We supply treatment equipment to aesthetic clinics, and they tell us that laser hair removal wears operators out and leaves patchy results. We need a cart with a six-axis collaborative arm that moves a diode laser head over a patient on a couch, while the operator stays in charge. Plan on 120 carts a year.

The arm must reach 800 mm from its shoulder and carry 5 kg at the tool face. That face has to follow ISO 9409-1-50-4-M6, because some customers will fit their own heads. The screen mount is VESA 75. Keep the tool to 0.5 m/s near people. The laser should give 35 J/cm² in one pulse, cover skin in strokes at 80 mm/s and fire for 30 minutes before anyone changes a consumable. The skin needs cooling at every pulse. If the computer hangs or the arm stalls, no spot may get a second pulse. The patient needs a stop of their own. When power fails, the arm must stay where it is, yet one person must be able to push it off the patient by hand.

Clinic rooms are small. One person rolls the cart through a 900 mm door under 2.1 m, and then it has to stand firm on a floor that isn't quite level, on no more than 1.2 × 0.65 m. Stay under 170 kg. It runs on 230 V and draws 2700 W at most, with electrical safety to IEC 60601-1. Staff wipe the arm with disinfectant between patients, so it has to take splashes. When an arm fails, our technician should be able to lift it off whole and send it back without emptying the cart.

The designer's answer:

**1. What 5 kg across a couch asks of the joints**

I take the 5 kg on top of the fitted laser head, with the arm level and fully stretched and the tool pointing down. The links are 425 and 395 mm, and the wrist adds 102, so the load hangs at 0.92 m.

| Joint | Payload | Arm and head, estimated | Total | Rated / peak |
|---|---|---|---|---|
| Shoulder | 49 N × 0.92 m = 45 Nm | 77 Nm | 122 Nm | 125 / 150 |
| Elbow | 49 N × 0.50 m = 24 Nm | 29 Nm | 53 Nm | 125 / 150 |
| Wrist pitch | 49 N × 0.10 m = 5 Nm | 6 Nm | 11 Nm | 14 / 28 |

The base axis leans 45°, so it sees 122 × sin 45° = 86 Nm. With the tool tilted outward, its face stands √(102² + 100²) = 143 mm from the wrist pitch axis instead of 102, which adds about 2 Nm at shoulder, elbow and wrist.

**2. Where the arm stands**

On the cabinet's roof the shoulder would sit over the cabinet's middle, about 340 mm further from the couch, and over a third of the reach would go to waste. So the arm gets a column of its own at the cart's nose, with the cabinet behind it.

The base axis leans forward 45°. Against an upright base on the same mount, that brings the shoulder 150 × sin 45° = 106 mm nearer the patient. A level axis would bring it 150 mm nearer, but it would point straight at the working area, and the arm loses a direction of motion wherever the wrist meets that axis. At 45° the line climbs away over the patient.

**3. Keeping the laser off the arm**

The laser module weighs 3.5 kg. In the head it would take most of the payload, so it stays in the cart. Seven 0.2 mm fibres run up a 22 mm hose with the head's water, cryogen and lead. A mast and spring balancer carry the hose, which slides through an eye on the forearm.

- **Dose:** 2100 W × 16 ms = 33.6 J through a 10.5 mm bore (0.87 cm²) is 39 J/cm².
- **Stroke:** one pulse for each 10 mm, nine a second, is 90 mm/s.
- **Skin cooling:** the nozzle stands 25 mm off the skin, and a valve sprays cryogen before each pulse. At 37 mg a pulse, 800 g lasts 800 / (0.037 × 9) = 2400 s, or 40 minutes.

**4. Two joint sizes for six axes**

The small joint's motor could give 0.32 Nm × 100 × 0.8 = 26 Nm, but its reducer is rated at 14 Nm, with 28 Nm at its peak. That is too little for the elbow's 53 Nm, so base, shoulder and elbow share the large joint and the wrist takes three small ones.

- **Large:** a 76 mm frameless motor gives 1.35 Nm, a size 25 strain wave reducer 120:1. 1.35 × 120 × 0.8 = 130 Nm, against 125 rated. The 0.8 is assumed, so a heat run at 125 Nm in the closed housing has to confirm the rating. At 180°/s the motor turns 3600 rpm, under its 4000.
- **Small:** a 48 mm motor and a size 14 reducer, 100:1. The rated 14 Nm asks 0.175 Nm of the motor.
- **Bearings:** crossed rollers in the reducer carry the link; two 6805 or 6802 bearings carry the rotor.

Motor and reducer form one stack that enters the housing from the front. Brake, encoders and drive board sit behind it, under a cap. The 48 V and bus loom runs through the hollow shafts, so it twists instead of being dragged.

**5. Holding without power, yet yielding to a hand**

A sprung pin catches a six-pointed star when power goes. With the star fixed to the shaft, the pin would take the whole blow of a stop, and nobody could move the arm. So the star is clamped between two friction washers under a 150 N spring: 2 × 0.3 × 150 N × 16.3 mm = 1.47 Nm, about 175 Nm at the joint. That holds the shoulder's worst load of about 124 Nm. In the small joints it slips at 30 Nm.

**6. A base that must neither sway nor tip**

The arm can put about 220 Nm into its mount: 175 Nm of slip, plus 260 N of weight at 0.17 m. A steel tube of 200 × 80 × 3 mm, 627 mm tall, turns by 220,000 × 627 / (210,000 × 1.98 × 10⁶) = 0.0003 rad, or 0.3 mm for each metre of reach. Two 6 × 32 mm ribs stiffen the 10 mm base plate past its ventilation windows.

Castors alone would let the cart roll and rock. Four screwed feet, 560 mm apart across the cart, take up the floor. I reckon with 130 kg, though I estimate 151: they resist tipping sideways with 130 kg × 9.81 × 0.28 m = 357 Nm, of which the loaded arm, stretched out sideways, uses about 124. Pushing the braked arm aside takes 269 N at 1.02 m above the floor, or 274 Nm. Feet 410 mm apart would stay within the cart's sides, but resist with only 130 × 9.81 × 0.205 = 261 Nm, and the cart would tip before the brake slips. Within 175 × 1.02 / (357 × cos 45°) = 0.71 m of the shoulder even 357 Nm is too little, so the base's brake must be drawn before anyone pushes.

**7. Water, mains and the second pulse**

The chiller removes 700 W against 530 W of heat. Tank, pump, filter and laser stand on a shelf over an unpierced tray that holds 4 l, more than the 2.5 l circuit. Mains enters high on the rear panel, above all water in the cabinet. A medical isolating transformer feeds the low-voltage supplies; laser driver and chiller have their own isolation.

A computer can hang, so it may only set the dose. A separate safety controller fires each pulse, once for every 10 mm that the head has moved, and only while the operator holds a hand switch and two distance sensors see skin. The patient pulls a magnetic key off the column's front to stop laser and arm.

**8. How each family is made at 120 carts**

- **Base, pedestal, frame:** S235, laser-cut or sawn, welded and powder-coated. The arm's seat is skimmed after welding.
- **Housings and elbow:** sand-cast A356, machined at seats and spigots. Right-angled hollow shapes would waste a billet.
- **Sleeves, flanges, end plates, arm base, link tubes:** turned 6061, so bearing seats and pilots share one axis.
- **Joint caps:** moulded PC-ABS; 360 of each size a year carry a tool.
- **Column shell, rim, tray:** vacuum-formed ABS, with draft and round corners.
- **Collar, front ring, clamps:** printed PA12, because collar and ring follow the shell's curve and no tool pays for any of them.
- **Panels and shelves:** cut or bent 5052 sheet; dark acrylic over the cabinet's front and sides.
- **Bought:** motors, reducers, bearings, encoders, force sensor, laser, chiller, supplies, safety parts, castors, screen and balancer.

**9. Assembly and service**

1. Build each joint on the bench with its loom; join the arm, plug the looms from above, then close the caps.
2. Weld and coat the steelwork. Fit posts, castors, feet, mast foot and pedestal to the base plate.
3. Fit the column shell, low units, deck, lower front and rear panels, tray, wet shelf, lower side panels, rim and mast.
4. Lower the arm through the shell and bolt it from above with four M8. Swing the shoulder aside for two of them. Close hood and collar.
5. Slide in the frame and loaded shelves, leak-test the water circuit, then close the cabinet.
6. Fit boom and hose, stick the warning label on the mast, fit the head; calibrate.

To remove the arm, free the hose, undo the sensor lead at the controller behind a lower side panel, take off the collar, unbolt, lift and unplug. The technician's kit needs a folding hoist, which isn't in the model yet. It must hold the arm, up to 260 N, from the first bolt until it is set down.

**10. Check against the brief**

| Target | Verdict |
|---|---|
| Reach 800 mm | Met: 922 mm |
| 5 kg at the tool | To be tested: up to about 124 of 125 Nm at the shoulder, with the load's centre at the tool face |
| Tool speed 0.5 m/s | To be tested: the controller limits it |
| 35 J/cm², 80 mm/s | To be tested: 39 and 90 before optical loss. Round spots 10 mm apart leave gaps, so I still have to work out their size on the skin and their overlap |
| 30 minutes of firing | To be tested: 40 calculated |
| Cooling at every pulse | To be tested on skin |
| No second pulse; patient's stop | Provided; to be tested by fault injection |
| Holds without power | To be tested: 175 against about 124 Nm |
| Pushed off by hand | Missed: at full reach it takes 175 / (0.92 × cos 45°) = 269 N sideways and (175 + 77) / 0.92 = 274 N straight up, a hard push for one person, and within 0.71 m of the shoulder a push sideways tips the cart first. A battery-fed hold-to-run button must draw the base's brake pin, so that the arm can be pushed aside. I still have to work out how the battery reaches that pin's solenoid, since the bus into the arm has no pole to spare, and how to keep a single fault from drawing the pin. The leaning base pulls it back over the patient with up to 86 / 0.92 = 93 N, so the operator must hold the arm before pressing; that has to be tested |
| ISO tool face, VESA 75 | Met: four M6 on a 50 mm circle, 63 mm boss, 31.5 mm recess, 6 mm pin; four M4 at 75 × 75 mm |
| 900 mm door, 2.1 m high | Met: about 730 mm with hose and screen as set, 1892 mm. Whether one person can roll it is to be tested |
| Floor 1.2 × 0.65 m | Met: 1.0 × 0.64 m over the feet; brake pedals turned out reach 0.57 m |
| Firm on an uneven floor | To be tested, on feet 560 mm apart |
| Under 170 kg | To be tested: I estimate 151 kg with chiller and cryogen, so the first cart gets weighed |
| 230 V, 2700 W | To be tested: the units add up to 2830 VA. So the controller holds the arm's 48 V supply to 16 A instead of 21, for slower starts: 2830 − 5 × 48 = 2590 VA, which leaves 110 for the isolating transformer's own loss |
| IEC 60601-1, splashes | To be tested: insulation, leakage current, earthing and stability; water on the arm's seals; the clinics' disinfectants on its PC-ABS caps, which need another plastic if they crack |
| Arm lifts off whole | To be tried on the first cart: the sensor lead has no plug at the arm's foot, and must get one if it can't be drawn out past the shelves. On a dead arm, two bolts are reached only by turning the base against its brake, so this needs the brake's release too |

The first three of these weak spots stay open; the last two are for the buyer to accept:

- The shoulder has about 1% in hand. A load whose centre lies beyond the tool face uses its peak rating. Such loads need a shorter permitted reach, still to be worked out, or a stronger joint.
- On castors turned inward, 130 × 9.81 × 0.145 / 1.6 = 116 N sideways on the mast at 1.6 m tips the cart. A label on the mast warns of it, and the cart treats only on its feet. On the move they ride 14 mm off the floor to catch it, and must be screwed up for a higher door sill; a tilt test has to show the gain. If that is too small, the castors must move outward.
- The feet stand 70 mm out from the cart's sides, where a shoe can catch on them. They need a guard or a bright marking, which the model lacks.
- The spring guard on the head's hose limits tool roll to ±120°.
- Changing a board in the wrist means de-pinning a loom, which is bench work.

The model that follows has no battery or button for the base's brake yet, and I hold its release until it does.

design.py (build123d, millimetres) builds the pieces and their assembly, and ends with product, the parts list, where each made piece names the folder of its shop programs. Its other words: bodies: what moves as one, the first standing still; joins: how the copies of a body hold; joints: a tree, each at 0 in the pose drawn; couples: gears, screws, belts and cables; cables: drawn only; order: each copy with the way it comes from, and how far; show: about six seconds of the product at work; yearly: how many are made in a year; spec: the ratings, loads, sizes and flows of such a product; drives: what moves each axis; tools: tool points with their payload. Part 1 of 6:

FILE: design.py
"""Treatment cart with a six-axis cobot and a fibre-fed diode-laser head."""
import functools
import math
from types import SimpleNamespace as Sizes

from build123d import *


# ---------------------------------------------------------------- arm
LEAN = 45  # J1 leans forward
SHOULDER_Y, SHOULDER_Z = -357, 1016  # where J1 and J2 cross
BASE_HEIGHT, UPPER_ARM, FOREARM, FLANGE_REACH = 150, 425, 395, 100
UPPER_ANGLE, FOREARM_ANGLE = 32, 187  # from +y toward +z
SEAM_GAP, SLIP, PILOT, TIGHT, GLUE, BOND = 0.5, 0.06, 0.1, 0.03, 0.04, 0.1  # on a diameter, but for the seam
JOINT_SPEED, CAST_RADIUS = 180, 2

# A joint's z runs from its output to its cap
LARGE = Sizes(
    name="Large", r=58, wall=4, front=60.5, neck=62, neck_r=56, neck_wall=6.5, blend=12, rim=44.5, slant=13,
    band=11, spigot=98, spigot_bore=84, cup=110, ring_bore=107.6, seat=107, floor=7, cord=2, radial=4, radial_length=12,
    radial_angles=[90 * k + a for k in range(4) for a in (-12, 12)],
    gear_length=36, gear_flange=10, gear_nose=85, gear_output=66, gear_pilot=70, hub=26, wave=12,
    gear_pcd=98, gear_screws=12, gear_screw=4, gear_screw_length=25, output_pcd=48, output_screw=8, output_screw_length=16,
    sleeve=88, sleeve_flange=5, rib=10, stator=76, stator_length=38, magnet=51, magnet_seat=28,
    magnet_length=30, rotor_hub=18, boss=42, web=8, stator_lift=-4, winding_room=1, plate=4.5,  # its windings reach over both bearings' bosses
    bearing="6805", bearing_bore=25, bearing_d=37, bearing_width=7, bearing_split=28.8,
    shaft_end=23, shaft_bore=19, tube=18, plate_rim=2.5, plate_hub=74,
    pillar=3, pillar_flats=5, pillar_pcd=82, pillar_low=24, pillar_high=10,
    star_tip=30, star_root=22, star_thick=3, solenoid=(14, 16, 10.5), solenoid_at=26.5, pin=5, solenoid_screw=3, solenoid_pitch=24,
    clutch=Sizes(d=37, hub=28, flat=0.8, flange=2.5, lining=1, washer=1.5, spring=3, free=5, newtons=150),
    encoder=36, board=100, lead_at=33, lead_hole=5, lead=1.9, cable=6, plug_at=40, bus_poles=8, bus_front=13, pegs=(-2.35, 2.35), aside=3.5,
    phases=Sizes(at=(8.4, 39.5), pitch=3, body=(12.5, 12.7, 7.4), plug=8, notch=(19.5, 34), pegs=(0,), kind="Micro-Fit 3.0", rating="two 8.5 A contacts a phase"),
    cap_top=75, cap_wall=3, cap_edge=4, groove=2.4, groove_pitch=5, ratio=120, rated=125, peak=150,
    grams=dict(case=900, output=380, wave=220, stator=690, rotor=255, solenoid=18), motor="420 W 1.35 Nm continuous, stack of 30, to 4000 rpm", gear="25")
SMALL = Sizes(
    name="Small", r=39, wall=3.5, front=50, neck=42, neck_r=37.5, neck_wall=5.5, blend=8, rim=28.5, slant=16,
    band=9.5, spigot=64, spigot_bore=53, cup=73, ring_bore=71.4, seat=70, floor=5, cord=1.5, radial=3, radial_length=10,
    radial_angles=[60 * k + 30 for k in range(6)],
    gear_length=26, gear_flange=6.5, gear_nose=55, gear_output=40, gear_pilot=44, hub=15, wave=8,
    gear_pcd=64, gear_screws=8, gear_screw=3, gear_screw_length=16, output_pcd=27, output_screw=4, output_screw_length=12,
    sleeve=57, sleeve_flange=3.5, rib=8, stator=48, stator_length=19, magnet=27, magnet_seat=17.5,
    magnet_length=13, rotor_hub=13, boss=None, web=7, stator_lift=2, winding_room=1.5, plate=6.5,
    bearing="6802", bearing_bore=15, bearing_d=24, bearing_width=5, bearing_split=17.9,
    shaft_end=13.5, shaft_bore=11, tube=10, plate_rim=2.5, plate_hub=46,
    pillar=2.5, pillar_flats=4, pillar_pcd=52, pillar_low=20, pillar_high=10,
    star_tip=18.5, star_root=13, star_thick=2, solenoid=(10, 11, 8), solenoid_at=16.5, pin=3, solenoid_screw=2, solenoid_pitch=17,
    clutch=Sizes(d=22, hub=17, flat=0.6, flange=1.5, lining=0.5, washer=1, spring=2, free=3.5, newtons=50),
    encoder=22, board=67, lead_at=20.3, lead_hole=3.2, lead=1.2, cable=3.5, plug_at=27, bus_poles=4, bus_front=6.5, pegs=(0,), aside=0.5,
    phases=Sizes(at=(4, 26), pitch=2.5, body=(11.5, 9.9, 6.1), plug=2.5, notch=(8.5, 22), pegs=(), kind="JST XH", rating="one 3 A contact a phase"),
    cap_top=57, cap_wall=2.5, cap_edge=3, groove=1.8, groove_pitch=4, ratio=100, rated=14, peak=28,
    grams=dict(case=335, output=130, wave=55, stator=150, rotor=35, solenoid=6), motor="100 W 0.32 Nm", gear="14")
BOARD, READ_HEAD, AIR_GAP, TUBE_WALL, PILLAR_STUD, WAVE_WASHER, LIP = 1.6, 1.5, 0.5, 1.5, 8, 0.5, 1.5
FOAM, GASKET = 3, 2  # the cap's gasket, free and squeezed
OUTPUT_SCREWS, TUBE_BUSH, RING_HIGH, RING_SCREW = 8, 4, 3, 6
END_TURNS, SOLENOID_SCREW = 4, 6  # how far a winding stands out of its iron at most, and the screw's length
MOTOR_PLUG, BRAKE_PLUG, NECK_PLUG = 90, 180, 45  # degrees round the drive board, and the way that the neck's plug points
BUS_PITCH, HEADER_LONG, HEADER_HIGH, PLUG_LONG, LATCH, PEG, PEG_BACK = 3, 12.5, 7.4, 8, 3.4, 3, 4.6  # Micro-Fit 3.0, right-angle
SLIP_RING, PIN_COLLAR, BEND = 0.5, 2, 3.1  # the seal's PTFE ring, the brake pin's collar, a loom's bend in diameters
LOOMS = [LARGE] * 2 + [SMALL] * 4  # the size of the loom in each joint's shaft: the thin one begins at the elbow
LINER, TIE, LOOM_PLAY = 0.75, 2.5, 1  # the wall of the shaft's bush, the tie's width and hole, and the loom's room under the cap
for j in LARGE, SMALL:  # heights along the joint's axis
    j.z_cup = -j.front - SEAM_GAP - j.band
    j.z_output = j.z_cup + j.band + j.floor
    j.z_gear = j.z_output + j.gear_length
    j.z_rib = j.z_gear + j.sleeve_flange
    j.z_bearing = j.z_gear + 2 + LIP + WAVE_WASHER
    j.z_web = j.z_gear + 2 + j.web
    j.z_stator = j.z_web + j.stator_lift
    j.z_rotor = j.z_stator + (j.stator_length - j.rotor_hub) / 2  # where its hub lies on the shaft's collar
    j.z_pilot = j.z_stator + j.stator_length + j.winding_room
    j.z_sleeve = j.z_pilot + 1.5
    j.z_plate = j.z_pilot + j.plate
    j.z_rear_bearing = j.z_plate - LIP - j.bearing_width
    j.z_star = j.z_plate + j.solenoid[2] + 1.5
    j.z_clutch = j.z_star - j.clutch.lining - j.clutch.spring - 2 * j.clutch.washer
    j.z_hub = j.z_star + j.star_thick + j.clutch.lining + j.clutch.flange
    j.z_board = j.z_sleeve + j.plate_rim + j.pillar_low
    j.z_ring = j.z_board + BOARD + READ_HEAD + AIR_GAP
    j.z_boss = j.z_board + BOARD + j.pillar_high
    j.offset = j.neck - j.z_cup  # from one joint's axis to the next neck's
    j.stroke = j.star_thick + 0.7  # of the brake's pin
    j.header = BUS_PITCH * j.bus_poles / 2 + 3.7
    j.bus_line = (j.encoder + j.header) / 2 + 0.7  # how far from the axis the bus plugs lie
    j.gap = (j.sleeve / 2 + j.r - j.wall) / 2  # the loom's way between motor and wall

BASE_D, BASE_FLANGE, BASE_PCD = 149, 16, 132
UPPER_TUBE = Sizes(joint=LARGE, length=UPPER_ARM - 2 * LARGE.neck, bell=112, cone=32, collar=94, collar_end=45, d=85, bore=78)
ELBOW_D, ELBOW_REACH, ELBOW_WALL = 80, 78, 5
FORE_TUBE = Sizes(joint=SMALL, length=FOREARM - ELBOW_REACH - SMALL.neck, bell=76, cone=14, collar=74, collar_end=18, d=68, bore=61)
WRIST_D = 76
TOOL_BOSS, TOOL_BOSS_HIGH, TOOL_RECESS, TOOL_RECESS_DEEP, TOOL_PCD = 63, 6.5, 31.5, 6.2, 50  # ISO 9409-1-50-4-M6
SENSOR_HIGH, ADAPTER_D, ADAPTER_HIGH, BRACKET_HIGH = 23, 78, 8, 12
Z_SENSOR = -FLANGE_REACH - SENSOR_HIGH
Z_BRACKET = Z_SENSOR - ADAPTER_HIGH - BRACKET_HIGH
HEAD_W, HEAD_DEEP, HEAD_HIGH, HEAD_BACK, HEAD_TOP, HEAD_COVER = 50, 46, 170, -40, -39, 2
HEAD_SIDE, HEAD_REAR, HEAD_FLOOR, HEAD_ROOF, HEAD_CORNER = 7, 5, 10, 10, 6.5
NOZZLE, NOZZLE_HIGH, BARREL, BARREL_LONG, OPTIC = 18, 14, 16, 60, 12.7
COOLER_W, COOLER_FRONT, COOLER_HIGH, COOLER_WAY, COOLER_PORTS = 22, -21, 24, -16, (-6.5, 2)
WINDOW, RETAINER, FIBRE_NUT, STAND_OFF = 3, (14, 0.5, 2), (8, 0.75, 6), 25  # thickness; threads with their pitch and length; from nozzle to skin
HOSE, CLAMP_WALL, CLAMP_WIDE, CLAMP_GAP, CLAMP_RIB = 22, 3, 20, 1, 0.8
GUIDE_EYE, GUIDE_FLARE, FIBRE_BEND = 24, 2, 50

# ---------------------------------------------------------------- chassis
WHEEL_D, WHEEL_WIDE, CASTOR_HIGH, CASTOR_TRAIL, CASTOR_HOLES = 100, 32, 125, 35, (75, 45)
PLATE, PAD = 10, 5
Z_OUTRIGGER, Z_BASE = CASTOR_HIGH + PLATE, CASTOR_HIGH + 2 * PLATE + PAD
CASTOR_X, CASTOR_FRONT, CASTOR_REAR, FOOT_X, FOOT_AHEAD, FOOT_D, FOOT_LONG = 180, -340, 300, 280, 140, 80, 141
FOOT_LIFTS, FOOT_PAD, FOOT_THREAD = (14, 14, 14, 14), 5, 37  # as set; the pad's height, and where the thread begins
BOSS_D, BOSS_LONG, FOOT_NUT, LOCK_WASHER = 22, 32, 6, 2.5
CART_HALF, CART_NOSE, CART_REAR, FRONT_CORNER, REAR_CORNER, CHEEK = 250, -450, 355, 80, 50, 24
RIM_HIGH, RIM_THICK, RIM_SCREW_Z, RIM_WALL, RIM_EDGE = 58, 25, 182, 2.5, 5
RIM_DRAFT, RIM_INNER_DRAFT, RIM_SPACER = 3, 1, 24  # it shrinks onto its outer wall and off its inner one; drafted
EDGE_HOLE_YS = (-310, 228)
RIB, RIB_DEEP, RIB_X, RIB_YS = 6, 32, 104, (-398, 250)  # under the base plate

# ---------------------------------------------------------------- column
COLUMN_HALF, COLUMN_BAND, SHELL, SHELL_DRAFT, SHELL_EDGE = 127, 26, 3, 3, 7
EDGE_LINE = Sizes(foot=-428, knee=-387, below=79, radius=130)  # y at the base and at the knee, depth under J2, knee radius
CROWN_LINE = Sizes(foot=CART_NOSE, knee=-430, below=65, radius=190)
ARCH_Z, ARCH_HIGH = 950, 92  # the rounded top
COLLAR_D, COLLAR_BORE, COLLAR_SCREW_AT, BACKING_D, BACKING_BORE, BACKING_DEEP = 192, 120, 88, 208, 156, 86
STUB_AT, STUB_D = (-71, -26), HOSE  # the sensor conduit's way through the collar
STUB_GRIP, STUB_CLIP, STUB_SLOT, STUB_LEAN = 110, 14, 17, 100  # its clip's depth under J2 and width; how far and which way the collar lets it lean
RING_Z, RING_D, RING_Y, DISC_D, DISC_HIGH, DIMPLE_D = 757, 140, -429, 98, 11, 28
KEY_SWITCH, KEY_SWITCH_LONG, KEY_SKIN, DISC_HUB = 20, 14, 2, 60  # the patient's stop, behind the dimple
POST_W, POST_DEEP, POST_WALL, POST_BACK, POST_FOOT = 200, 80, 3, -316, 12  # pedestal tube
ARM_PLATE, SKIM, ARM_PLATE_HALF, ARM_PLATE_TAIL, GUSSET, GUSSET_X, GUSSET_SIDE = 11, 1, 110, 205, 8, 70, 76
HOOD_Y, HOOD_FRONT, HOOD_Z, HOOD_BELOW, SHEET = -298, -378, 780, 108, 1.5
BLOCK_ZS, BLOCK_W, BLOCK_HIGH = (260, 600), 90, 30

# ---------------------------------------------------------------- lower box and cabinet
HALF, BOX_FRONT, BOX_REAR, BOX_CORNERS, Z_DECK, DECK = 220, -315, 325, (40, 28), 365, 8
BOX_POST, SEAM_YS, SEAM, SEAM_OFF, BOX_SCREW_Z, DECK_SCREW_X = 30, (-260, 282), 0.6, 8, 333, 165
GRILLE_Z, GRILLE_ROWS, GRILLE_PITCH, GRILLE_HOLE, GRILLE_X, GRILLE_COLUMNS = 275, 23, 6.2, 4, 145, 11
LOUVRE, LOUVRE_PITCH, LOUVRES = (28, 3), 32.5, 15
DASH, DASH_PITCH, DASHES, DASH_Z = (11, 2), 20, 27, 355  # the row of slits under the deck
CABINET_FRONT, CABINET_SEAM, CABINET_REAR, CABINET_CORNER, Z_TOP, TOP, ACRYLIC = -300, -224, 258, 56, 908, 4, 5
FRAME_TUBE, FRAME_WALL, RAIL, RAIL_WIDE, FRAME_LID, INNER = 20, 2, 5, 36, 4, 2.5
FRAME_X = HALF - ACRYLIC - INNER - FRAME_TUBE / 2
FRAME_YS = (CABINET_SEAM, CABINET_REAR - FRAME_TUBE / 2)
SHELF_ZS, SHELF, SHELF_LIP, SHELF_PLAY = (545, 715), 2.5, 22, 1.5  # shims take up the play, and with it the welded frame's scatter
TRAY, TRAY_AT, TRAY_WALL, TRAY_DRAFT, TRAY_TAPE = (286, 432, 38), (17, 34), 2, 4, 0.1  # adhesive film holds it on the deck
WET_SIZE, WET_LIP, WET_FLANGE = (258, 416), 15, 28  # the shelf over the tray
STANDOFF = Sizes(pillar=5, pillar_flats=8, long=70, pitch=(300, 270))  # they carry it, outside the tray
PANEL_SCREW_ZS = (382, 890)
VENTS, VENT_FIRST, VENT_PITCH, VENT_WIDE, VENT_LONG, VENT_ZS = 16, -175, 26, 12, 121, (452, 632, 807)
HANDLE_AT, HANDLE_SIZE, PORTS_AT, PORTS_SIZE, PORT_PITCH = (46, 530), (102, 68), (191, 455), (62, 123), 40
HANDLE_DISH, HANDLE_DEEP, HANDLE_PITCH, HANDLE_SCREW_Z, HANDLE_BAR = (88, 54), 11, 50, 4, (8, 25)
PORT_AT, PORT_TAIL, CLIP_YS, SIDE_EARTH_AT = (204, 431), 60, (-206, 238), (185, 470)
FAN, FAN_DEEP, FAN_X, FAN_Z, FAN_HOLES = 120, 25, 66, 622, 105

# ---------------------------------------------------------------- mast and screen
MAST_AT, MAST_YAW, OVAL, OVAL_WALL = (-156, -346), 12, (22, 44), 3
KNUCKLE, KNUCKLE_Z, SOCKET_DEEP, BOOM_Z, BOOM_RISE, BOOM_LONG, BOOM_TAIL = (30, 54), 1570, 60, 1678, 18, 617, 14
MAST_FOOT, MAST_PLUG, MAST_SCREW_ZS, MAST_CLAMP_ZS = 8, 90, (218, 238), (1012, 1403)
BALANCER_AT, BALANCER_Z, BALANCER = 291, 1690, (30, 76)
SCREEN, SCREEN_AT, SCREEN_YAW, SCREEN_ROLL, VESA = (213, 330, 10), (259, 121, 1298), 25, 5, 75
STAND_AT, STAND_KNEE = (61, 200), (84, 100, 1027)

# ---------------------------------------------------------------- standard parts
PITCH = {2: 0.4, 2.5: 0.45, 3: 0.5, 4: 0.7, 5: 0.8, 6: 1, 8: 1.25, 10: 1.5, 12: 1.75}
CLEAR = {2: 2.4, 2.5: 2.9, 3: 3.4, 4: 4.5, 5: 5.5, 6: 6.6, 8: 9, 10: 11, 12: 13.5}
CAP_HEAD = {2: 3.8, 2.5: 4.5, 3: 5.5, 4: 7, 5: 8.5, 6: 10, 8: 13, 10: 16}
KEY = {2: 1.5, 2.5: 2, 3: 2.5, 4: 3, 5: 4, 6: 5, 8: 6, 10: 8}
COARSE = {4: 5, 5: 6}  # clearance holes that meet the welded frame
INSERT = {3: (4, 5.7), 4: (5.6, 8.1)}  # heat-set, hole and length; the knurl melts in
CLINCH = {3: (4.2, 6.3, 1.5), 4: (5.4, 7.9, 2)}  # self-clinching nuts: hole, diameter and height
RIVET_NUT = (6, 10, 6)  # M4 with a flush head: hole, length and thread; it bulges behind the wall
PORT_HOLE = 20.5  # for the M20 thread of a socket, port or gland
SUNK, FLUSH = 2.24, 0.2  # a countersunk head's diameter over d, and how far it lies under the face
UP, DOWN = (Align.CENTER, Align.CENTER, Align.MIN), (Align.CENTER, Align.CENTER, Align.MAX)
CUT = Mode.SUBTRACT


def sin(a):
    return math.sin(math.radians(a))


def cos(a):
    return math.cos(math.radians(a))


def tan(a):
    return math.tan(math.radians(a))


def polar(r, a, z=0):
    return Vector(r * cos(a), r * sin(a), z)


def level(p, z):
    return Vector(p[0], p[1], z) if isinstance(p, tuple) else Vector(p.X, p.Y, z)


def facing(at, out):
    """A place on a face, its z pointing out of the face."""
    return Plane(at, z_dir=out).location


def circle_of(pcd, count, z, way=1, start=0):
    return [facing(polar(pcd / 2, start + 360 * k / count, z), (0, 0, way)) for k in range(count)]


def radially(d, angles, z):
    return [facing(polar(d / 2, a, z), polar(1, a)) for a in angles]


def corners(w, h):
    return [(a * w / 2, b * h / 2) for a in (-1, 1) for b in (-1, 1)]


def raised(places, by):
    return [at * Pos(0, 0, by) for at in places]


def beyond(places, thick):
    """The same places on the far face of a sheet."""
    return [at * Pos(0, 0, -thick) * Rot(180, 0, 0) for at in places]


def holes(places, d, depth, tap=False, sink=0, ream=False, blind=False, pitch=None):
    """Like holes that go into the faces at these places."""
    return Sizes(places=places, d=d, depth=depth, tap=tap, sink=sink, ream=ream, blind=blind, pitch=pitch or PITCH.get(d))


def tapped(places, d, depth, blind=False, pitch=None):
    return holes(places, d, depth, tap=True, blind=blind, pitch=pitch)


def sunk(places, d, depth):
    return holes(places, CLEAR[d], depth, sink=SUNK * d + 2 * FLUSH)


def for_inserts(places, d, depth):
    return [holes(raised(places, 3), INSERT[d][0], INSERT[d][1] + 3), holes(places, CLEAR[d], depth)]


def drill(*sets):
    """Cuts the holes from the part that is being built; a blind thread has three pitches of core hole under it."""
    for h in sets:
        core = h.d - h.pitch if h.tap else h.d
        end = h.depth + (3 * h.pitch if h.tap and h.blind else 1 if h.ream and h.blind else 0)
        top = [(h.sink / 2, 0.3), (h.sink / 2, 0), (h.d / 2, (h.d - h.sink) / 2)] if h.sink else [(h.d / 2, 0.3)]
        foot = [(core / 2, -h.depth)] * h.tap + [(core / 2, -end), (0, -end - core / 2 / tan(59))] if h.blind else [(0, -h.depth)]
        wall = [] if h.blind and not h.tap else [(h.d / 2, -h.depth)]
        cutter = Solid.revolve(Face(Wire.make_polygon([(r, 0, z) for r, z in [(0, 0.3), *top, *wall, *foot]])), 360, Axis.Z)
        add([at * cutter for at in h.places], mode=CUT)


def outline(points, plane=Plane.XY):
    """A sketch through corners (u, v); a third number chamfers that corner, or rounds it if negative."""
    with BuildSketch(plane) as sketch:
        with BuildLine():
            Polyline(*[p[:2] for p in points], close=True)
        make_face()
        for u, v, size in (p for p in points if len(p) > 2):
            corner = sketch.vertices().sort_by_distance((u, v, 0))[0]
            chamfer(corner, size) if size > 0 else fillet(corner, -size)
    return sketch.sketch


def turned(points):
    """Half the section of a round piece, from corners (diameter, z)."""
    return outline([(d / 2, *rest) for d, *rest in points], Plane.XZ)


def make_ring(d, bore, z0, z1, *edge):
    with BuildPart() as ring:
        revolve(turned([(bore, z0, *edge * bool(bore)), (d, z0, *edge), (d, z1, *edge), (bore, z1, *edge * bool(bore))]), Axis.Z)
    return ring.part


@functools.cache
def make_screw(name):
    standard, size = name.split(" M")
    d, length = map(float, size.split("x"))
    head, top = {
        "ISO4762": ([(d, 0), (CAP_HEAD[d], 0), (CAP_HEAD[d], d, 0.1 * d)], d),
        "ISO7380": ([(d, 0), (1.9 * d, 0), (1.9 * d, 0.08 * d), (1.6 * d, 0.3 * d), (0.9 * d, 0.55 * d)], 0.55 * d),
        "ISO10642": ([(d, (1 - SUNK) * d / 2), (SUNK * d, 0)], 0),
        "ISO4026": ([(d, 0)], 0)}[standard]
    with BuildPart() as screw:
        revolve(turned([(0, -length), (d, -length, 0.12 * d), *head, (0, top)]), Axis.Z)
        with BuildSketch(Plane.XY.offset(top)):
            RegularPolygon(KEY[d] / 2 * (1 if standard == "ISO4762" else 0.65), 6, major_radius=False)
        extrude(amount=-0.45 * d, mode=CUT)
    return screw.part


def make_nut(d, flats, high):
    with BuildPart() as nut:
        with BuildSketch():
            RegularPolygon(flats / 2, 6, major_radius=False)
            Circle(d / 2, mode=CUT)
        extrude(amount=high)
    return nut.part


def make_hex_bolt(d, length, flats, high):
    with BuildPart() as bolt:
        with BuildSketch():
            RegularPolygon(flats / 2, 6, major_radius=False)
        extrude(amount=high)
        revolve(turned([(0, -length), (d, -length, 0.6), (d, 0), (0, 0)]), Axis.Z)
    return bolt.part


def make_clinch_nut(d):
    shank, body, high = CLINCH[d]
    with BuildPart() as nut:
        revolve(turned([(d, -0.9), (shank, -0.9), (shank, 0), (body, 0), (body, high), (d, high)]), Axis.Z)
    return nut.part


def make_clinch_stud(d, length):
    with BuildPart() as stud:
        revolve(turned([(0, 0), (d, 0), (d, length, 0.12 * d), (0, length)]), Axis.Z)
    return stud.part


def make_rivet_nut():
    body, long, thread = RIVET_NUT
    with BuildPart() as nut:
        revolve(turned([(4, -long), (body, -long, 0.3), (body, 0), (body - 1.2, 0), (body - 1.2, thread - long), (4, thread - long)]), Axis.Z)
    return nut.part


def strip_outline(strip):
    """The plan of a bent strip: from its start, clockwise, straights and (angle, radius) along its outer face; both are negative where it bends back."""
    at, heading, outer, inner = Vector(*strip.start), strip.heading, [], []
    for step in strip.steps:
        right = polar(1, heading - 90)
        if isinstance(step, tuple):
            angle, radius = step
            centre = at + right * radius
            for edges, r in (outer, radius), (inner, radius - strip.thick):
                edges.append(Edge.make_three_point_arc(*[centre + polar(r, heading + 90 - a) for a in (0, angle / 2, angle)]))
            at, heading = outer[-1] @ 1, heading - angle
        else:
            end = at + polar(step, heading)
            outer.append(Edge.make_line(at, end))
            inner.append(Edge.make_line(at + right * strip.thick, end + right * strip.thick))
            at = end
    return Face(Wire([*outer, *inner, Edge.make_line(outer[0] @ 0, inner[0] @ 0), Edge.make_line(outer[-1] @ 1, inner[-1] @ 1)]))


def bend(strip):
    """Adds a bent strip to the part that is being built."""
    extrude(Pos(0, 0, strip.z0) * strip_outline(strip), strip.z1 - strip.z0, dir=(0, 0, 1))


def make_insert(d):
    return make_ring(INSERT[d][0], d, -INSERT[d][1], 0)


def make_dowel(d, length, relieved=0):
    shank = [(d, relieved), (d + TIGHT, relieved), (d + TIGHT, length, 0.5)] if relieved else [(d, length, 0.5)]
    with BuildPart() as dowel:
        revolve(turned([(0, 0), (d, 0, 0.5), *shank, (0, length)]), Axis.Z)
        if relieved:  # a diamond pin over that length: it only clocks
            with BuildSketch():
                Circle(d)
                add(outline([(0.65 * d, 0), (0, 0.4 * d), (-0.65 * d, 0), (0, -0.4 * d)]), mode=CUT)
            extrude(amount=relieved, mode=CUT)
    return dowel.part


# ================================================================ where the joints stand
X, Y, Z = Vector(1, 0, 0), Vector(0, 1, 0), Vector(0, 0, 1)
UPPER_WAY, FORE_WAY = Vector(0, cos(UPPER_ANGLE), sin(UPPER_ANGLE)), Vector(0, cos(FOREARM_ANGLE), sin(FOREARM_ANGLE))
SHOULDER = Vector(0, SHOULDER_Y, SHOULDER_Z)
ELBOW = SHOULDER + UPPER_WAY * UPPER_ARM
WRIST = ELBOW + FORE_WAY * FOREARM
PLANES = [
    Plane(SHOULDER, X, (0, -sin(LEAN), cos(LEAN))),
    Plane(SHOULDER + X * LARGE.offset, UPPER_WAY, X),
    Plane(ELBOW + X * LARGE.offset, -UPPER_WAY, X),
    Plane(WRIST, -FORE_WAY, -X),
    Plane(WRIST + X * SMALL.offset, -X, Y),
    Plane(WRIST + (X - Y) * SMALL.offset, Y, Z)]
JOINTS = [p.location for p in PLANES]
# each output flange is turned to meet the screw holes of the spigot that it sits on
OUTPUTS = [Plane(p.origin, x, p.z_dir).location for p, x in zip(PLANES, (X, PLANES[0].z_dir, FORE_WAY, Y, Z, X))]
SIZES = [LARGE] * 3 + [SMALL] * 3
MOUNT = JOINTS[0] * Pos(0, 0, -BASE_HEIGHT)
ELBOW_AT = Plane(ELBOW, FORE_WAY, X).location
UPPER_AT = Plane(PLANES[1].origin + UPPER_WAY * LARGE.neck, X, UPPER_WAY).location
FORE_AT = Plane(ELBOW + FORE_WAY * ELBOW_REACH, X, FORE_WAY).location
TOOL = OUTPUTS[5]
HEAD = TOOL * Pos(0, HEAD_BACK - HEAD_DEEP / 2, HEAD_TOP - HEAD_HIGH)
NECK = Plane((0, 0, 0), Z, X).location  # a neck's own frame in its housing


# ================================================================ joint modules
def spigot_profile(j, z):
    """The spigot that a flange or link tube slips over, standing on a shoulder at z."""
    return [(j.spigot - PILOT, z), (j.spigot - PILOT, z + j.band - SEAM_GAP, 0.5), (j.spigot_bore, z + j.band - SEAM_GAP)]


def spigot_holes(j, z, frame=Location()):
    return tapped([frame * at for at in radially(j.spigot - PILOT, j.radial_angles, z + j.band / 2)], j.radial, (j.spigot - j.spigot_bore) / 2 + 1)


def socket_holes(j, d, z):
    return sunk(radially(d, j.radial_angles, z), j.radial, (d - j.spigot) / 2 + 1)


def rim_plane(j, above=0):
    """The slanted seam between housing and cap."""
    return Plane((0, 0, j.rim), (cos(j.slant), 0, sin(j.slant)), (-sin(j.slant), 0, cos(j.slant))).offset(above)


def gear_places(j, z):
    return circle_of(j.gear_pcd, j.gear_screws, z, -1, 180 / j.gear_screws)


def output_places(j, z):
    return circle_of(j.output_pcd, OUTPUT_SCREWS, z, -1)


def pillar_places(j, z):
    return [Rot(0, 0, 45 + 90 * k) * Pos(j.pillar_pcd / 2, 0, z) for k in range(4)]


def solenoid_places(j, z):
    return [Rot(0, 0, BRAKE_PLUG) * Pos(j.solenoid_at, s * j.solenoid_pitch / 2, z) for s in (-1, 1)]


def housing_skin(j):
    """Barrel and neck with their blend, both longer than the housing."""
    with BuildPart() as skin:
        Cylinder(j.r, 4 * j.r, rotation=(0, 0, 180))
        with BuildSketch(Plane.YZ):
            Circle(j.neck_r)
        extrude(amount=2 * j.r)
        fillet(skin.edges().filter_by(GeomType.BSPLINE), j.blend)
    return skin.part


def housing_room(j, stock=0, beyond=5):
    """The inside of a housing, with stock left on the faces that are machined."""
    seat, hole, rear = j.seat - 2 * stock, j.sleeve - 2 * stock, 2 * (j.r - j.wall)
    z0, z1 = -j.front - beyond, j.rim + j.r * tan(j.slant) + beyond
    with BuildPart() as room:
        add(NECK * make_ring(2 * (j.neck_r - j.wall), 0, 0, j.neck - j.neck_wall, -CAST_RADIUS))
        add([make_ring(rear + 1.5, 0, j.z_rib, j.z_rib + j.rib), make_ring(j.seat - 0.2, 0, j.z_rib - stock, j.z_rib + 1)], mode=CUT)
        revolve(turned([(0, z0), (seat, z0), (seat, j.z_rib - stock, *[-CAST_RADIUS] * bool(stock)), (hole, j.z_rib - stock), (hole, j.z_rib + j.rib),
                        (rear, j.z_rib + j.rib, -CAST_RADIUS), (rear, z1), (0, z1)]), Axis.Z)
        add(NECK * make_ring(j.spigot_bore, 0, j.neck - j.neck_wall - 0.5, j.neck + j.band + beyond))
    return room.part


def housing_holes(j):
    return [spigot_holes(j, j.neck, NECK), tapped(gear_places(j, j.z_rib), j.gear_screw, j.rib + 0.5)]


def make_housing(j):
    with BuildPart() as housing:
        add(housing_skin(j))
        split(bisect_by=Plane.XY.offset(-j.front), keep=Keep.TOP)
        split(bisect_by=rim_plane(j), keep=Keep.BOTTOM)
        split(bisect_by=Plane.YZ.offset(j.neck), keep=Keep.BOTTOM)
        revolve(NECK * turned([(j.spigot_bore, j.neck), *spigot_profile(j, j.neck)]), Axis.X)
        add(housing_room(j), mode=CUT)
        with Locations((0, 0, -j.front)):
            Cone(j.seat / 2 + 0.5, j.seat / 2, 0.5, align=UP, mode=CUT)  # lead-in for the seal
        drill(*housing_holes(j))
    return housing.part


def oring_seat(j):
    """The O-ring's groove: root diameter, middle and width."""
    return j.seat - 2 * SLIP_RING - 1.7 * j.cord, (j.z_output - j.front) / 2, 1.35 * j.cord


def flange_holes(j):
    return [socket_holes(j, j.cup, j.z_cup + j.band / 2), holes(output_places(j, j.z_cup + j.band), CLEAR[j.output_screw], j.floor + 0.5)]


def make_output_flange(j):
    root, z, wide = oring_seat(j)
    rim, floor, bore = j.seat - 0.6, j.z_cup + j.band, j.tube - 1
    with BuildPart() as flange:
        revolve(turned([(j.spigot, j.z_cup, 0.4), (j.cup, j.z_cup), (j.cup, floor), (rim, floor), (rim, z - wide / 2), (root, z - wide / 2),
                        (root, z + wide / 2), (rim, z + wide / 2), (rim, j.z_output, 0.3), (j.hub - SLIP, j.z_output),
                        (j.hub - SLIP, j.z_output + 2.5, 0.3), (bore, j.z_output + 2.5, 0.3), (bore, floor), (j.spigot, floor)]), Axis.Z)
        drill(*flange_holes(j))
    return flange.part


def make_oring(j):
    with BuildPart() as ring:
        Torus((j.seat - j.cord) / 2 - SLIP_RING, j.cord / 2)  # free; the slip ring squeezes it 15%
    return ring.part


def make_slip_ring(j):
    """PTFE: it slides in the housing's bore, and the O-ring behind it stands still."""
    half = oring_seat(j)[2] / 2 - 0.05
    return make_ring(j.seat, j.seat - 2 * SLIP_RING, -half, half)


def make_seam_ring(j):
    return make_ring(2 * j.r, j.ring_bore, 0, j.band)  # stretched over the flange


def make_output_tube(j):
    bore, z0, z1 = j.tube - 2 * TUBE_WALL, j.z_cup + j.band, j.z_ring + RING_HIGH
    with BuildPart() as tube:
        revolve(turned([(bore, z0), (j.tube - 1 - GLUE, z0, 0.3), (j.tube - 1 - GLUE, j.z_output + 2.5), (j.tube, j.z_output + 2.5), (j.tube, j.z_ring),
                        (j.tube - 1 - GLUE, j.z_ring), (j.tube - 1 - GLUE, z1, 0.3), (bore, z1)]), Axis.Z)
    return tube.part


# A shaft's loom is gripped by a grommet at the output and tied to the board, so it twists between the two and not at its crimps.
def make_loom_bush(j):
    """Keeps the loom off the edge of the turning tube."""
    bore, top = j.tube - 2 * TUBE_WALL, j.z_ring + RING_HIGH
    with BuildPart() as bush:
        revolve(turned([(bore - 2 * LINER, top - 6), (bore + GLUE, top - 6, 0.3), (bore + GLUE, top), (j.tube - 1.2, top), (j.tube - 1.2, top + LINER),
                        (bore - 2 * LINER, top + LINER, -1.2)]), Axis.Z)
    return bush.part


def make_loom_grommet(j, loom):
    bore, z = j.tube - 2 * TUBE_WALL + 0.2, j.z_cup + j.band
    with BuildPart() as grommet:
        revolve(turned([(loom.cable, z - 1.5, -0.5), (bore + 4, z - 1.5), (bore + 4, z), (bore, z), (bore, z + 8, 0.5), (loom.cable, z + 8, -0.5)]), Axis.Z)
    return grommet.part


def make_tube_bush(j):
    """Steadies the tube, and with it the absolute encoder's ring, in the board."""
    return make_ring(j.tube + 2 - GLUE, j.tube + SLIP, (BOARD - TUBE_BUSH) / 2, (BOARD + TUBE_BUSH) / 2)


def make_reducer_case(j):
    """Circular spline and outer ring of the crossed-roller bearing."""
    z0, z1, z2 = j.z_output + 1, j.z_gear - j.gear_flange, j.z_output + j.gear_length / 2
    with BuildPart() as case:
        revolve(turned([(j.gear_output + 0.5, z0), (j.gear_nose, z0, 0.5), (j.gear_nose, z1), (j.seat - 0.5, z1), (j.seat - 0.5, j.z_gear),
                        (j.gear_pilot - SLIP, j.z_gear), (j.gear_pilot - SLIP, j.z_gear + 1.5, 0.3), (j.gear_output - 3.5, j.z_gear + 1.5),
                        (j.gear_output - 3.5, z2), (j.gear_output + 0.5, z2)]), Axis.Z)
        drill(holes(gear_places(j, z1), CLEAR[j.gear_screw], j.gear_flange + 0.2))
    return case.part


def make_reducer_output(j):
    """Flexspline cup and inner ring of the crossed-roller bearing."""
    z2 = j.z_output + j.gear_length / 2 - 0.25
    with BuildPart() as output:
        revolve(turned([(j.hub, j.z_output, 0.3), (j.gear_output, j.z_output), (j.gear_output, z2), (j.gear_output - 4, z2), (j.gear_output - 4, j.z_gear - 1),
                        (j.gear_output - 5.5, j.z_gear - 1), (j.gear_output - 5.5, z2 - 1), (j.hub, z2 - 1)]), Axis.Z)
        drill(holes(output_places(j, j.z_output), j.output_screw, j.gear_length / 2 - 2.5))
    return output.part


def make_wave_generator(j):
    z1 = j.z_gear - 1
    with BuildPart() as wave:
        revolve(turned([(j.shaft_end, z1 - j.wave), (j.gear_output - 6, z1 - j.wave), (j.gear_output - 6, z1), (j.shaft_end, z1, 0.3)]), Axis.Z)
    return wave.part


def sleeve_holes(j):
    return [holes(gear_places(j, j.z_gear), CLEAR[j.gear_screw], j.sleeve_flange + 0.2), tapped(pillar_places(j, j.z_sleeve), j.pillar, 7, blind=True)]


def winding_groove(j):
    """The room for the front winding round the bearing's boss: outer diameter and floor."""
    return j.stator - 3, j.z_stator - j.winding_room


def make_motor_sleeve(j, grooved=True):
    seat = j.stator + BOND
    ledge = [(seat, j.z_web)] if j.boss else [(seat, j.z_stator), (j.stator - 4, j.z_stator), (j.stator - 4, j.z_web)]
    with BuildPart() as sleeve:
        revolve(turned([(j.gear_pilot, j.z_gear, 0.3), (j.seat - 0.5, j.z_gear), (j.seat - 0.5, j.z_rib), (j.sleeve - SLIP, j.z_rib),
                        (j.sleeve - SLIP, j.z_sleeve, 0.3), (seat, j.z_sleeve, 0.3), *ledge,
                        (j.bearing_d, j.z_web, 0.3), (j.bearing_d, j.z_bearing - WAVE_WASHER), (j.bearing_d - 4, j.z_bearing - WAVE_WASHER),
                        (j.bearing_d - 4, j.z_gear + 2), (j.gear_pilot, j.z_gear + 2)]), Axis.Z)
        if j.boss and grooved:
            d, floor = winding_groove(j)
            add(make_ring(d, j.boss, floor, j.z_web), mode=CUT)
        drill(*sleeve_holes(j))
    return sleeve.part


def make_stator(j):
    z0, z1, turns = j.z_stator, j.z_stator + j.stator_length, min(END_TURNS, j.stator_length / 6)
    foot = [(j.stator - 5, z0, 1), (j.stator - 5, j.z_web), (j.stator, j.z_web, 0.3)] if j.boss else [(j.stator, z0, 0.3)]  # what stops on the sleeve's ledge
    with BuildPart() as stator:
        revolve(turned([(j.magnet + 4, z0), *foot, (j.stator, z1 - turns), (j.stator - 3, z1 - turns), (j.stator - 3, z1, 1),
                        (j.magnet + 4, z1, 1), (j.magnet + 4, z1 - turns), (j.magnet + 1, z1 - turns), (j.magnet + 1, z0 + turns), (j.magnet + 4, z0 + turns)]), Axis.Z)
    return stator.part


def make_rotor(j):
    """Magnets on their yoke, which may overhang its hub at both ends and so clear the bearings' bosses."""
    z0, z1, overhang = j.z_rotor, j.z_rotor + j.rotor_hub, (j.magnet_length - j.rotor_hub) / 2
    end = lambda z, out: [(j.magnet_seat, z, 0.3), *([(j.boss + 2, z), (j.boss + 2, z + out)] if out else []), (j.magnet, z + out, 0.3)]
    with BuildPart() as rotor:
        revolve(turned([*end(z0, -overhang), *end(z1, overhang)[::-1]]), Axis.Z)
    return rotor.part


def make_rotor_shaft(j):
    z0, z1, seat, end = j.z_gear - 1 - j.wave, j.z_board - READ_HEAD - AIR_GAP, j.bearing_bore + 0.01, j.shaft_end + TIGHT
    shoulder = j.z_bearing + j.bearing_width
    with BuildPart() as shaft:
        revolve(turned([(j.shaft_bore, z0), (end, z0, 0.3), (end, j.z_gear - 1), (seat, j.z_gear - 1, 0.3), (seat, shoulder), (j.magnet_seat, shoulder),
                        (j.magnet_seat, j.z_rotor - 2), (j.magnet_seat + 3, j.z_rotor - 2), (j.magnet_seat + 3, j.z_rotor),
                        (j.magnet_seat - GLUE, j.z_rotor), (j.magnet_seat - GLUE, j.z_rear_bearing, 0.3), (seat, j.z_rear_bearing), (seat, j.z_clutch),
                        (end, j.z_clutch), (end, z1, 0.3), (j.shaft_bore, z1)]), Axis.Z)
    return shaft.part


def make_inner_ring(j):
    with BuildPart() as ring:
        add(make_ring(j.bearing_split, j.bearing_bore, 0, j.bearing_width, 0.3))
        add(make_ring(j.bearing_d, j.bearing_split - 1.2, j.bearing_width / 2 - 1.1, j.bearing_width / 2 + 1.1), mode=CUT)  # raceway
    return ring.part


def make_outer_ring(j):
    with BuildPart() as ring:
        add(make_ring(j.bearing_d, j.bearing_split + 0.5, 0, j.bearing_width, 0.3))
        add(make_ring(j.bearing_d - 1, j.bearing_split - 0.9, j.bearing_width / 2 - 1, j.bearing_width / 2 + 1))  # the row of balls
    return ring.part


def make_wave_washer(j):
    return make_ring(j.bearing_d - 0.5, j.bearing_d - 5, j.z_bearing - WAVE_WASHER, j.z_bearing)  # 1.5 high when free; flat and as squeezed


def lead_place(j):
    return Pos(polar(j.lead_at, MOTOR_PLUG, j.z_plate))


def make_bush(d, wall, long, lip=2):
    with BuildPart() as bush:
        revolve(turned([(d - 2 * wall, -long), (d, -long), (d, 0), (d + 5 * wall, 0), (d + 5 * wall, lip * wall), (d - 2 * wall, lip * wall)]), Axis.Z)
    return bush.part


def end_plate_holes(j):
    thick = j.z_plate - j.z_pilot + 0.5
    return [holes(pillar_places(j, j.z_sleeve + j.plate_rim), CLEAR[j.pillar], j.plate_rim + 0.2),
            tapped(solenoid_places(j, j.z_plate), j.solenoid_screw, thick), holes([lead_place(j)], j.lead_hole, thick)]


def make_end_plate(j):
    rim, seat, pilot = j.z_sleeve + j.plate_rim, j.bearing_d - 0.01, j.stator + BOND - SLIP
    boss = [(j.boss, j.z_rear_bearing, 0.3), (j.boss, j.z_pilot)] if j.boss else []
    with BuildPart() as plate:
        revolve(turned([(seat, j.z_rear_bearing, 0.3), *boss, (pilot, j.z_pilot, 0.3), (pilot, j.z_sleeve), (j.sleeve - 0.3, j.z_sleeve), (j.sleeve - 0.3, rim),
                        (j.plate_hub, rim), (j.plate_hub, j.z_plate), (j.bearing_d - 4, j.z_plate), (j.bearing_d - 4, j.z_plate - LIP), (seat, j.z_plate - LIP)]), Axis.Z)
        drill(*end_plate_holes(j))
    return plate.part


# The brake's star is no part of the shaft: a wave spring clamps it between two friction washers. With a friction of 0.3 it slips at 1.45 and 0.3 N m,
# 175 and 30 N m at the joint. So a pin that catches at speed bears 55 or 18 N, and without power the arm holds, but pushing it off the patient by hand takes 269 N or more.
def make_brake_star(j):
    with BuildPart() as star:
        with BuildSketch() as shape:
            Circle(j.star_root)
            with PolarLocations((j.star_tip + j.star_root) / 2 - 1, 6, start_angle=30):
                RectangleRounded(j.star_tip - j.star_root + 2, 1.6 * j.pin, 1)
            fillet(shape.vertices().filter_by(lambda v: abs(math.hypot(v.X, v.Y) - j.star_root) < 0.01 and abs(v.Y) > 0.01), 1)
            Circle(j.clutch.hub / 2, mode=CUT)
        extrude(amount=j.star_thick)
    return star.part


def make_brake_hub(j):
    """Pressed on the shaft, down to the support washer, which sets the spring's length; its flat drives the pressure washer."""
    c = j.clutch
    foot, under = j.z_clutch + c.washer, j.z_hub - c.flange
    with BuildPart() as hub:
        revolve(turned([(j.shaft_end, foot, 0.3), (c.hub - SLIP, foot, 0.3), (c.hub - SLIP, under), (c.d, under), (c.d, j.z_hub), (j.shaft_end, j.z_hub)]), Axis.Z)
        with Locations((c.flat - c.hub / 2, 0, j.z_star - c.lining / 2)):
            Box(c.hub, c.hub, c.hub, align=(Align.MAX, Align.CENTER, Align.MAX), mode=CUT)
    return hub.part


def make_pressure_washer(j):
    c = j.clutch
    with BuildPart() as washer:
        with BuildSketch(Plane.XY.offset(j.z_star - c.lining)):
            Circle(c.d / 2)
            with BuildSketch(mode=CUT):
                Circle(c.hub / 2 + 0.2)
                with Locations((c.flat - c.hub / 2 - 0.2, 0)):
                    Rectangle(c.hub, c.hub, align=(Align.MAX, Align.CENTER), mode=CUT)
        extrude(amount=-c.washer)
    return washer.part


def make_friction_washer(j):
    return make_ring(j.clutch.d, j.clutch.hub + 0.2, 0, j.clutch.lining)

def friction_places(j):
    return [Pos(0, 0, j.z_star - j.clutch.lining), Pos(0, 0, j.z_star + j.star_thick)]


def make_brake_spring(j):
    c = j.clutch
    return make_ring(c.d - 1, c.hub + 1, j.z_clutch + c.washer, j.z_clutch + c.washer + c.spring)  # flat and as squeezed


def make_support_washer(j):
    return make_ring(j.clutch.d, j.shaft_end + 0.1, j.z_clutch, j.z_clutch + j.clutch.washer)


def pin_place(j):
    return Rot(0, 0, BRAKE_PLUG) * Pos(j.solenoid_at, 0, j.z_plate)


def make_solenoid(j):
    long, wide, high = j.solenoid
    with BuildPart() as solenoid:
        with Locations(pin_place(j)):
            Box(long, wide, high, align=UP)
            Box(long - 3, j.solenoid_pitch + 2.4 * j.solenoid_screw, 1.5, align=UP)
        add([pin_place(j) * make_ring(d + SLIP, 0, 1, z) for d, z in ((j.pin, high), (j.pin + 2, 1 + PIN_COLLAR + j.stroke))], mode=CUT)
        drill(holes(solenoid_places(j, j.z_plate + 1.5), CLEAR[j.solenoid_screw], 2))
    return solenoid.part


def make_brake_pin(j):
    top = j.solenoid[2] + 0.8
    with BuildPart() as pin:
        revolve(turned([(0, 1), (j.pin + 2, 1), (j.pin + 2, 1 + PIN_COLLAR), (j.pin, 1 + PIN_COLLAR), (j.pin, top, 0.3), (0, top)]), Axis.Z)
    return pin.part


def make_motor_ring(j):
    return make_ring(j.encoder, j.shaft_end + TIGHT + GLUE, j.z_hub, j.z_board - READ_HEAD - AIR_GAP)


def ring_screw_place(j, d):
    """On the side where the housing's rim is lowest."""
    return radially(d, [180], j.z_ring + RING_HIGH / 2)


def make_output_ring(j):
    with BuildPart() as ring:
        add(make_ring(j.encoder, j.tube - 1, j.z_ring, j.z_ring + RING_HIGH, 0.3))
        drill(holes(ring_screw_place(j, j.encoder), 2, j.encoder / 2))
    return ring.part


def make_read_head(j):
    return make_ring(j.encoder, j.tube + 2, 0, READ_HEAD)


def make_pillar(j, length, stud):
    with BuildPart() as pillar:
        with BuildSketch():
            RegularPolygon(j.pillar_flats / 2, 6, major_radius=False, rotation=30)
        extrude(amount=length)
        Cylinder(j.pillar / 2, stud, align=DOWN)
        with Locations((0, 0, length)):
            Cylinder(j.pillar / 2, 7, align=DOWN, mode=CUT)
    return pillar.part


def shaft_plug_way(j):
    """The shaft's plug points along the loop in which its loom rises to the middle of the cap."""
    r = BEND * j.cable
    return 180 - math.degrees(math.asin((j.bus_line - r) / (r * math.sqrt(2))))


def bus_places(j, z):
    """The mouths of the shaft's and the neck's header. Both lie flat on top of the board, in the open when the cap is off; x is the way that the loom leaves."""
    return [Rot(0, 0, a) * Pos(j.bus_front, s * j.bus_line, z) for a, s in ((shaft_plug_way(j), 1), (NECK_PLUG, -1))]


def make_bus_plug(j):
    """Header and latched plug as one"""
    with BuildPart() as plug:
        Box(HEADER_LONG, j.header, HEADER_HIGH, align=(Align.MAX, Align.CENTER, Align.MIN))
        with Locations((0, 0, 0.3)):
            Box(PLUG_LONG, j.header - 2.8, HEADER_HIGH - 0.3, align=(Align.MIN, Align.CENTER, Align.MIN))
        with Locations((1, 0, HEADER_HIGH)):
            Box(12, LATCH, LATCH, align=UP)
    return plug.part


def loop_point(j, t):
    """On the plan of the shaft loom's loop, from its plug (0) to where it heads straight for the middle of the cap (1): the place, and the way that it runs there."""
    r, first = BEND * j.cable, shaft_plug_way(j) + 90
    a = first + (45 - first) * t
    return Pos(polar(r, a) - X * r * math.sqrt(2)) * Rot(0, 0, a - 90)


def tie_place(j, z):
    return Pos(0, 0, z) * loop_point(j, 1 / 6)


def make_loom_tie(loom):
    """A push-mount tie, whose split barb catches under the board."""
    high, catch = HEADER_HIGH / 2 + 0.6, -BOARD - 0.05
    with BuildPart() as tie:
        with BuildSketch(Plane.YZ):
            with Locations((0, high)):
                Circle(loom.cable / 2 + 0.6)
            Rectangle(2 * TIE, high, align=(Align.CENTER, Align.MIN))
            with Locations((0, high)):
                Circle(loom.cable / 2, mode=CUT)
        extrude(amount=TIE / 2 + 0.2, both=True)
        revolve(turned([(0, catch - TIE), (TIE - 0.7, catch - TIE), (TIE + 0.7, catch - 0.25), (TIE + 0.7, catch), (TIE - 0.1, catch), (TIE - 0.1, 0), (0, 0)]), Axis.Z)
        Box(0.9, 2 * TIE, 2 * TIE, align=DOWN, mode=CUT)
    return tie.part


def phase_place(j, z):
    """The mouth of the motor's header, on top like the others; its leads come up through a notch in front of it."""
    return Pos(*j.phases.at, z)


def make_motor_plug(j):
    """Header and keyed plug as one"""
    long, wide, high = j.phases.body
    with BuildPart() as plug:
        Box(long, wide, high, align=(Align.MAX, Align.CENTER, Align.MIN))
        with Locations((0, 0, 0.3)):
            Box(j.phases.plug, 3 * j.phases.pitch + 0.9, high - 0.3, align=(Align.MIN, Align.CENTER, Align.MIN))
        if j is LARGE:
            with Locations((1, 0, high)):
                Box(12, LATCH, LATCH, align=UP)
    return plug.part


def board_outline(j):
    with BuildSketch() as sketch:
        Circle(j.board / 2)
        with Locations(bus_places(j, 0)[1] * Pos(PLUG_LONG + 3, j.cable / 2 + 1)):  # the neck's loom goes down here
            RectangleRounded(j.r, j.r, 2, align=(Align.MIN, Align.MAX), mode=CUT)
        with Locations(j.phases.notch):
            RectangleRounded(j.r, j.r, 1.5, align=(Align.MIN, Align.MIN), mode=CUT)
    return sketch.sketch


def make_drive_board(j, loom):
    with BuildPart() as board:
        with BuildSketch():
            add(board_outline(j))
            Circle(j.tube / 2 + 1, mode=CUT)
            with Locations(*[at.position for at in pillar_places(j, 0)]):
                Circle((j.pillar + 0.2) / 2, mode=CUT)
            with Locations(*[at * Pos(-PEG_BACK, y) for at, header in zip([*bus_places(j, 0), phase_place(j, 0)], (loom, j, j.phases)) for y in header.pegs]):
                Circle(PEG / 2, mode=CUT)
            with Locations(tie_place(j, 0)):
                Circle(TIE / 2, mode=CUT)
        extrude(amount=BOARD)
    return board.part


def make_gasket(j):
    with BuildPart() as gasket:
        with BuildSketch():
            for r, mode in (j.r - 0.2, Mode.ADD), (j.r - j.wall + 0.2, CUT):
                Ellipse(r / cos(j.slant), r, mode=mode)
        extrude(amount=FOAM)
    return gasket.part


def cap_screw_z(j):
    return j.cap_top - j.pillar - 1


def make_cap(j):
    low, face = j.rim - j.r * tan(j.slant) - 5, j.r - 1.5 - j.cap_edge
    field = (int(0.2 * j.r / j.groove_pitch) + 0.5) * j.groove_pitch
    with BuildPart() as lip:
        revolve(turned([(0, low), (2 * j.r + 2.6, low), (2 * j.r + 1.6, j.cap_top), (0, j.cap_top)]), Axis.Z)
        split(bisect_by=rim_plane(j, GASKET + 1.5 * j.cap_wall), keep=Keep.BOTTOM)
    with BuildPart() as cap:
        revolve(turned([(0, low), (2 * j.r + 0.6, low), (2 * j.r - 3, j.cap_top, -j.cap_edge), (0, j.cap_top)]), Axis.Z)
        add(lip.part)
        split(bisect_by=rim_plane(j, GASKET), keep=Keep.TOP)
        inner = j.r - j.wall
        revolve(turned([(0, low), (2 * inner + 3, low), (2 * inner, j.cap_top - j.cap_wall, -2), (0, j.cap_top - j.cap_wall)]), Axis.Z, mode=CUT)
        with Locations(*pillar_places(j, j.z_boss)):
            Cone(1.7 * j.pillar - 0.2, 1.7 * j.pillar, j.cap_top - j.z_boss - 1, align=UP)
        fillet(cap.edges().filter_by(GeomType.CIRCLE).filter_by(lambda e: e.is_closed and e.radius < 2 * j.pillar).group_by(Axis.Z)[-1], 1)
        with BuildSketch(Plane.XY.offset(j.cap_top)):  # ribs round a smooth field, widest toward the neck
            with GridLocations(j.groove_pitch, 0, int(2 * (face - 3) / j.groove_pitch), 1):
                Rectangle(j.groove, 2 * j.r)
            Circle(face - 2, mode=Mode.INTERSECT)
            add(outline([(-field, -0.4 * j.r), (field, -0.8 * j.r), (field, 0.8 * j.r), (-field, 0.4 * j.r)]), mode=CUT)
            with Locations(*[at.position for at in pillar_places(j, 0)]):
                Circle(1.7 * j.pillar + 0.3, mode=CUT)
        extrude(amount=-0.3 * j.cap_wall, mode=CUT)
        with Locations(*pillar_places(j, cap_screw_z(j))):
            Cone(CAP_HEAD[j.pillar] / 2 + 0.5, CAP_HEAD[j.pillar] / 2 + 0.7, j.pillar + 2, align=UP, mode=CUT)
        drill(holes(pillar_places(j, j.cap_top), CLEAR[j.pillar], j.cap_top - j.z_boss + 1))
    return cap.part


# ================================================================ base, links and elbow
BASE_BOLTS = circle_of(BASE_PCD, 4, 0, -1, 45)
BASE_DOWELS = circle_of(BASE_PCD, 2, 0, -1, 90)
STUB_SEAT = Rot(0, 0, math.degrees(math.atan2(STUB_AT[1], STUB_AT[0]))) * Pos(0, 0, BASE_HEIGHT - STUB_GRIP - STUB_CLIP / 2)
STUB_SCREW = [STUB_SEAT * facing(X * LARGE.neck_r, X)]
BASE_HOLES = [holes(BASE_BOLTS, CLEAR[8], BASE_FLANGE + 0.5), holes(BASE_DOWELS, 6.02, 8, ream=True, blind=True), spigot_holes(LARGE, BASE_HEIGHT + LARGE.z_cup),
              tapped(STUB_SCREW, 4, LARGE.neck_r - LARGE.spigot / 2 + 0.5)]


def make_arm_base():
    j, top = LARGE, BASE_HEIGHT + LARGE.z_cup
    with BuildPart() as base:
        revolve(turned([(j.spigot, 0, 1), (BASE_D, 0, 1), (BASE_D, BASE_FLANGE, 1), (2 * j.neck_r, BASE_FLANGE), (2 * j.neck_r, top), *spigot_profile(j, top),
                        (j.spigot_bore, top - 8), (j.spigot, top - 16)]), Axis.Z)
        drill(*BASE_HOLES)
    return base.part


def make_conduit_clip():
    """Holds the conduit's end so far under the collar that the shoulder can lean it aside."""
    at, r = math.hypot(*STUB_AT), STUB_D / 2
    with BuildPart() as clip:
        with BuildSketch():
            add(outline([(LARGE.neck_r - 2, -8), (at, -8), (at, 8), (LARGE.neck_r - 2, 8)]))
            with Locations((at, 0)):
                Circle(r + 2.5)
                Circle(r, mode=CUT)
                Rectangle(STUB_D, 0.75 * STUB_D, align=(Align.MIN, Align.CENTER), mode=CUT)
            Circle(LARGE.neck_r, mode=CUT)
        extrude(amount=STUB_CLIP / 2, both=True)
        drill(holes([facing(X * at, X)], CLEAR[4], at), holes([facing(X * at, X)], 8.5, at - LARGE.neck_r - 5))
    return clip.part


def link_holes(t):
    return [socket_holes(t.joint, t.bell, z) for z in (t.joint.band / 2, t.length - t.joint.band / 2)]


def make_link_tube(t):
    j = t.joint
    outside = [(t.bell, 0), (t.bell, j.band), (t.collar, t.cone), (t.collar, t.collar_end), (t.d, t.collar_end + (t.collar - t.d) / 2)]
    inside = [(t.bore, t.cone + 4), (j.spigot - 2, j.band), (j.spigot, j.band), (j.spigot, 0, 0.4)]
    half = lambda side: [(d, t.length - z, *edge) for d, z, *edge in side[::-1]]
    with BuildPart() as tube:
        revolve(turned([*outside, *half(outside), *half(inside), *inside]), Axis.Z)
        drill(*link_holes(t))
    return tube.part


# the elbow stands in J3's output frame, with its origin on the forearm's axis
ELBOW_IN = Pos(0, 0, LARGE.neck)
ELBOW_OUT = Plane((ELBOW_REACH, 0, 0), Z, X).location
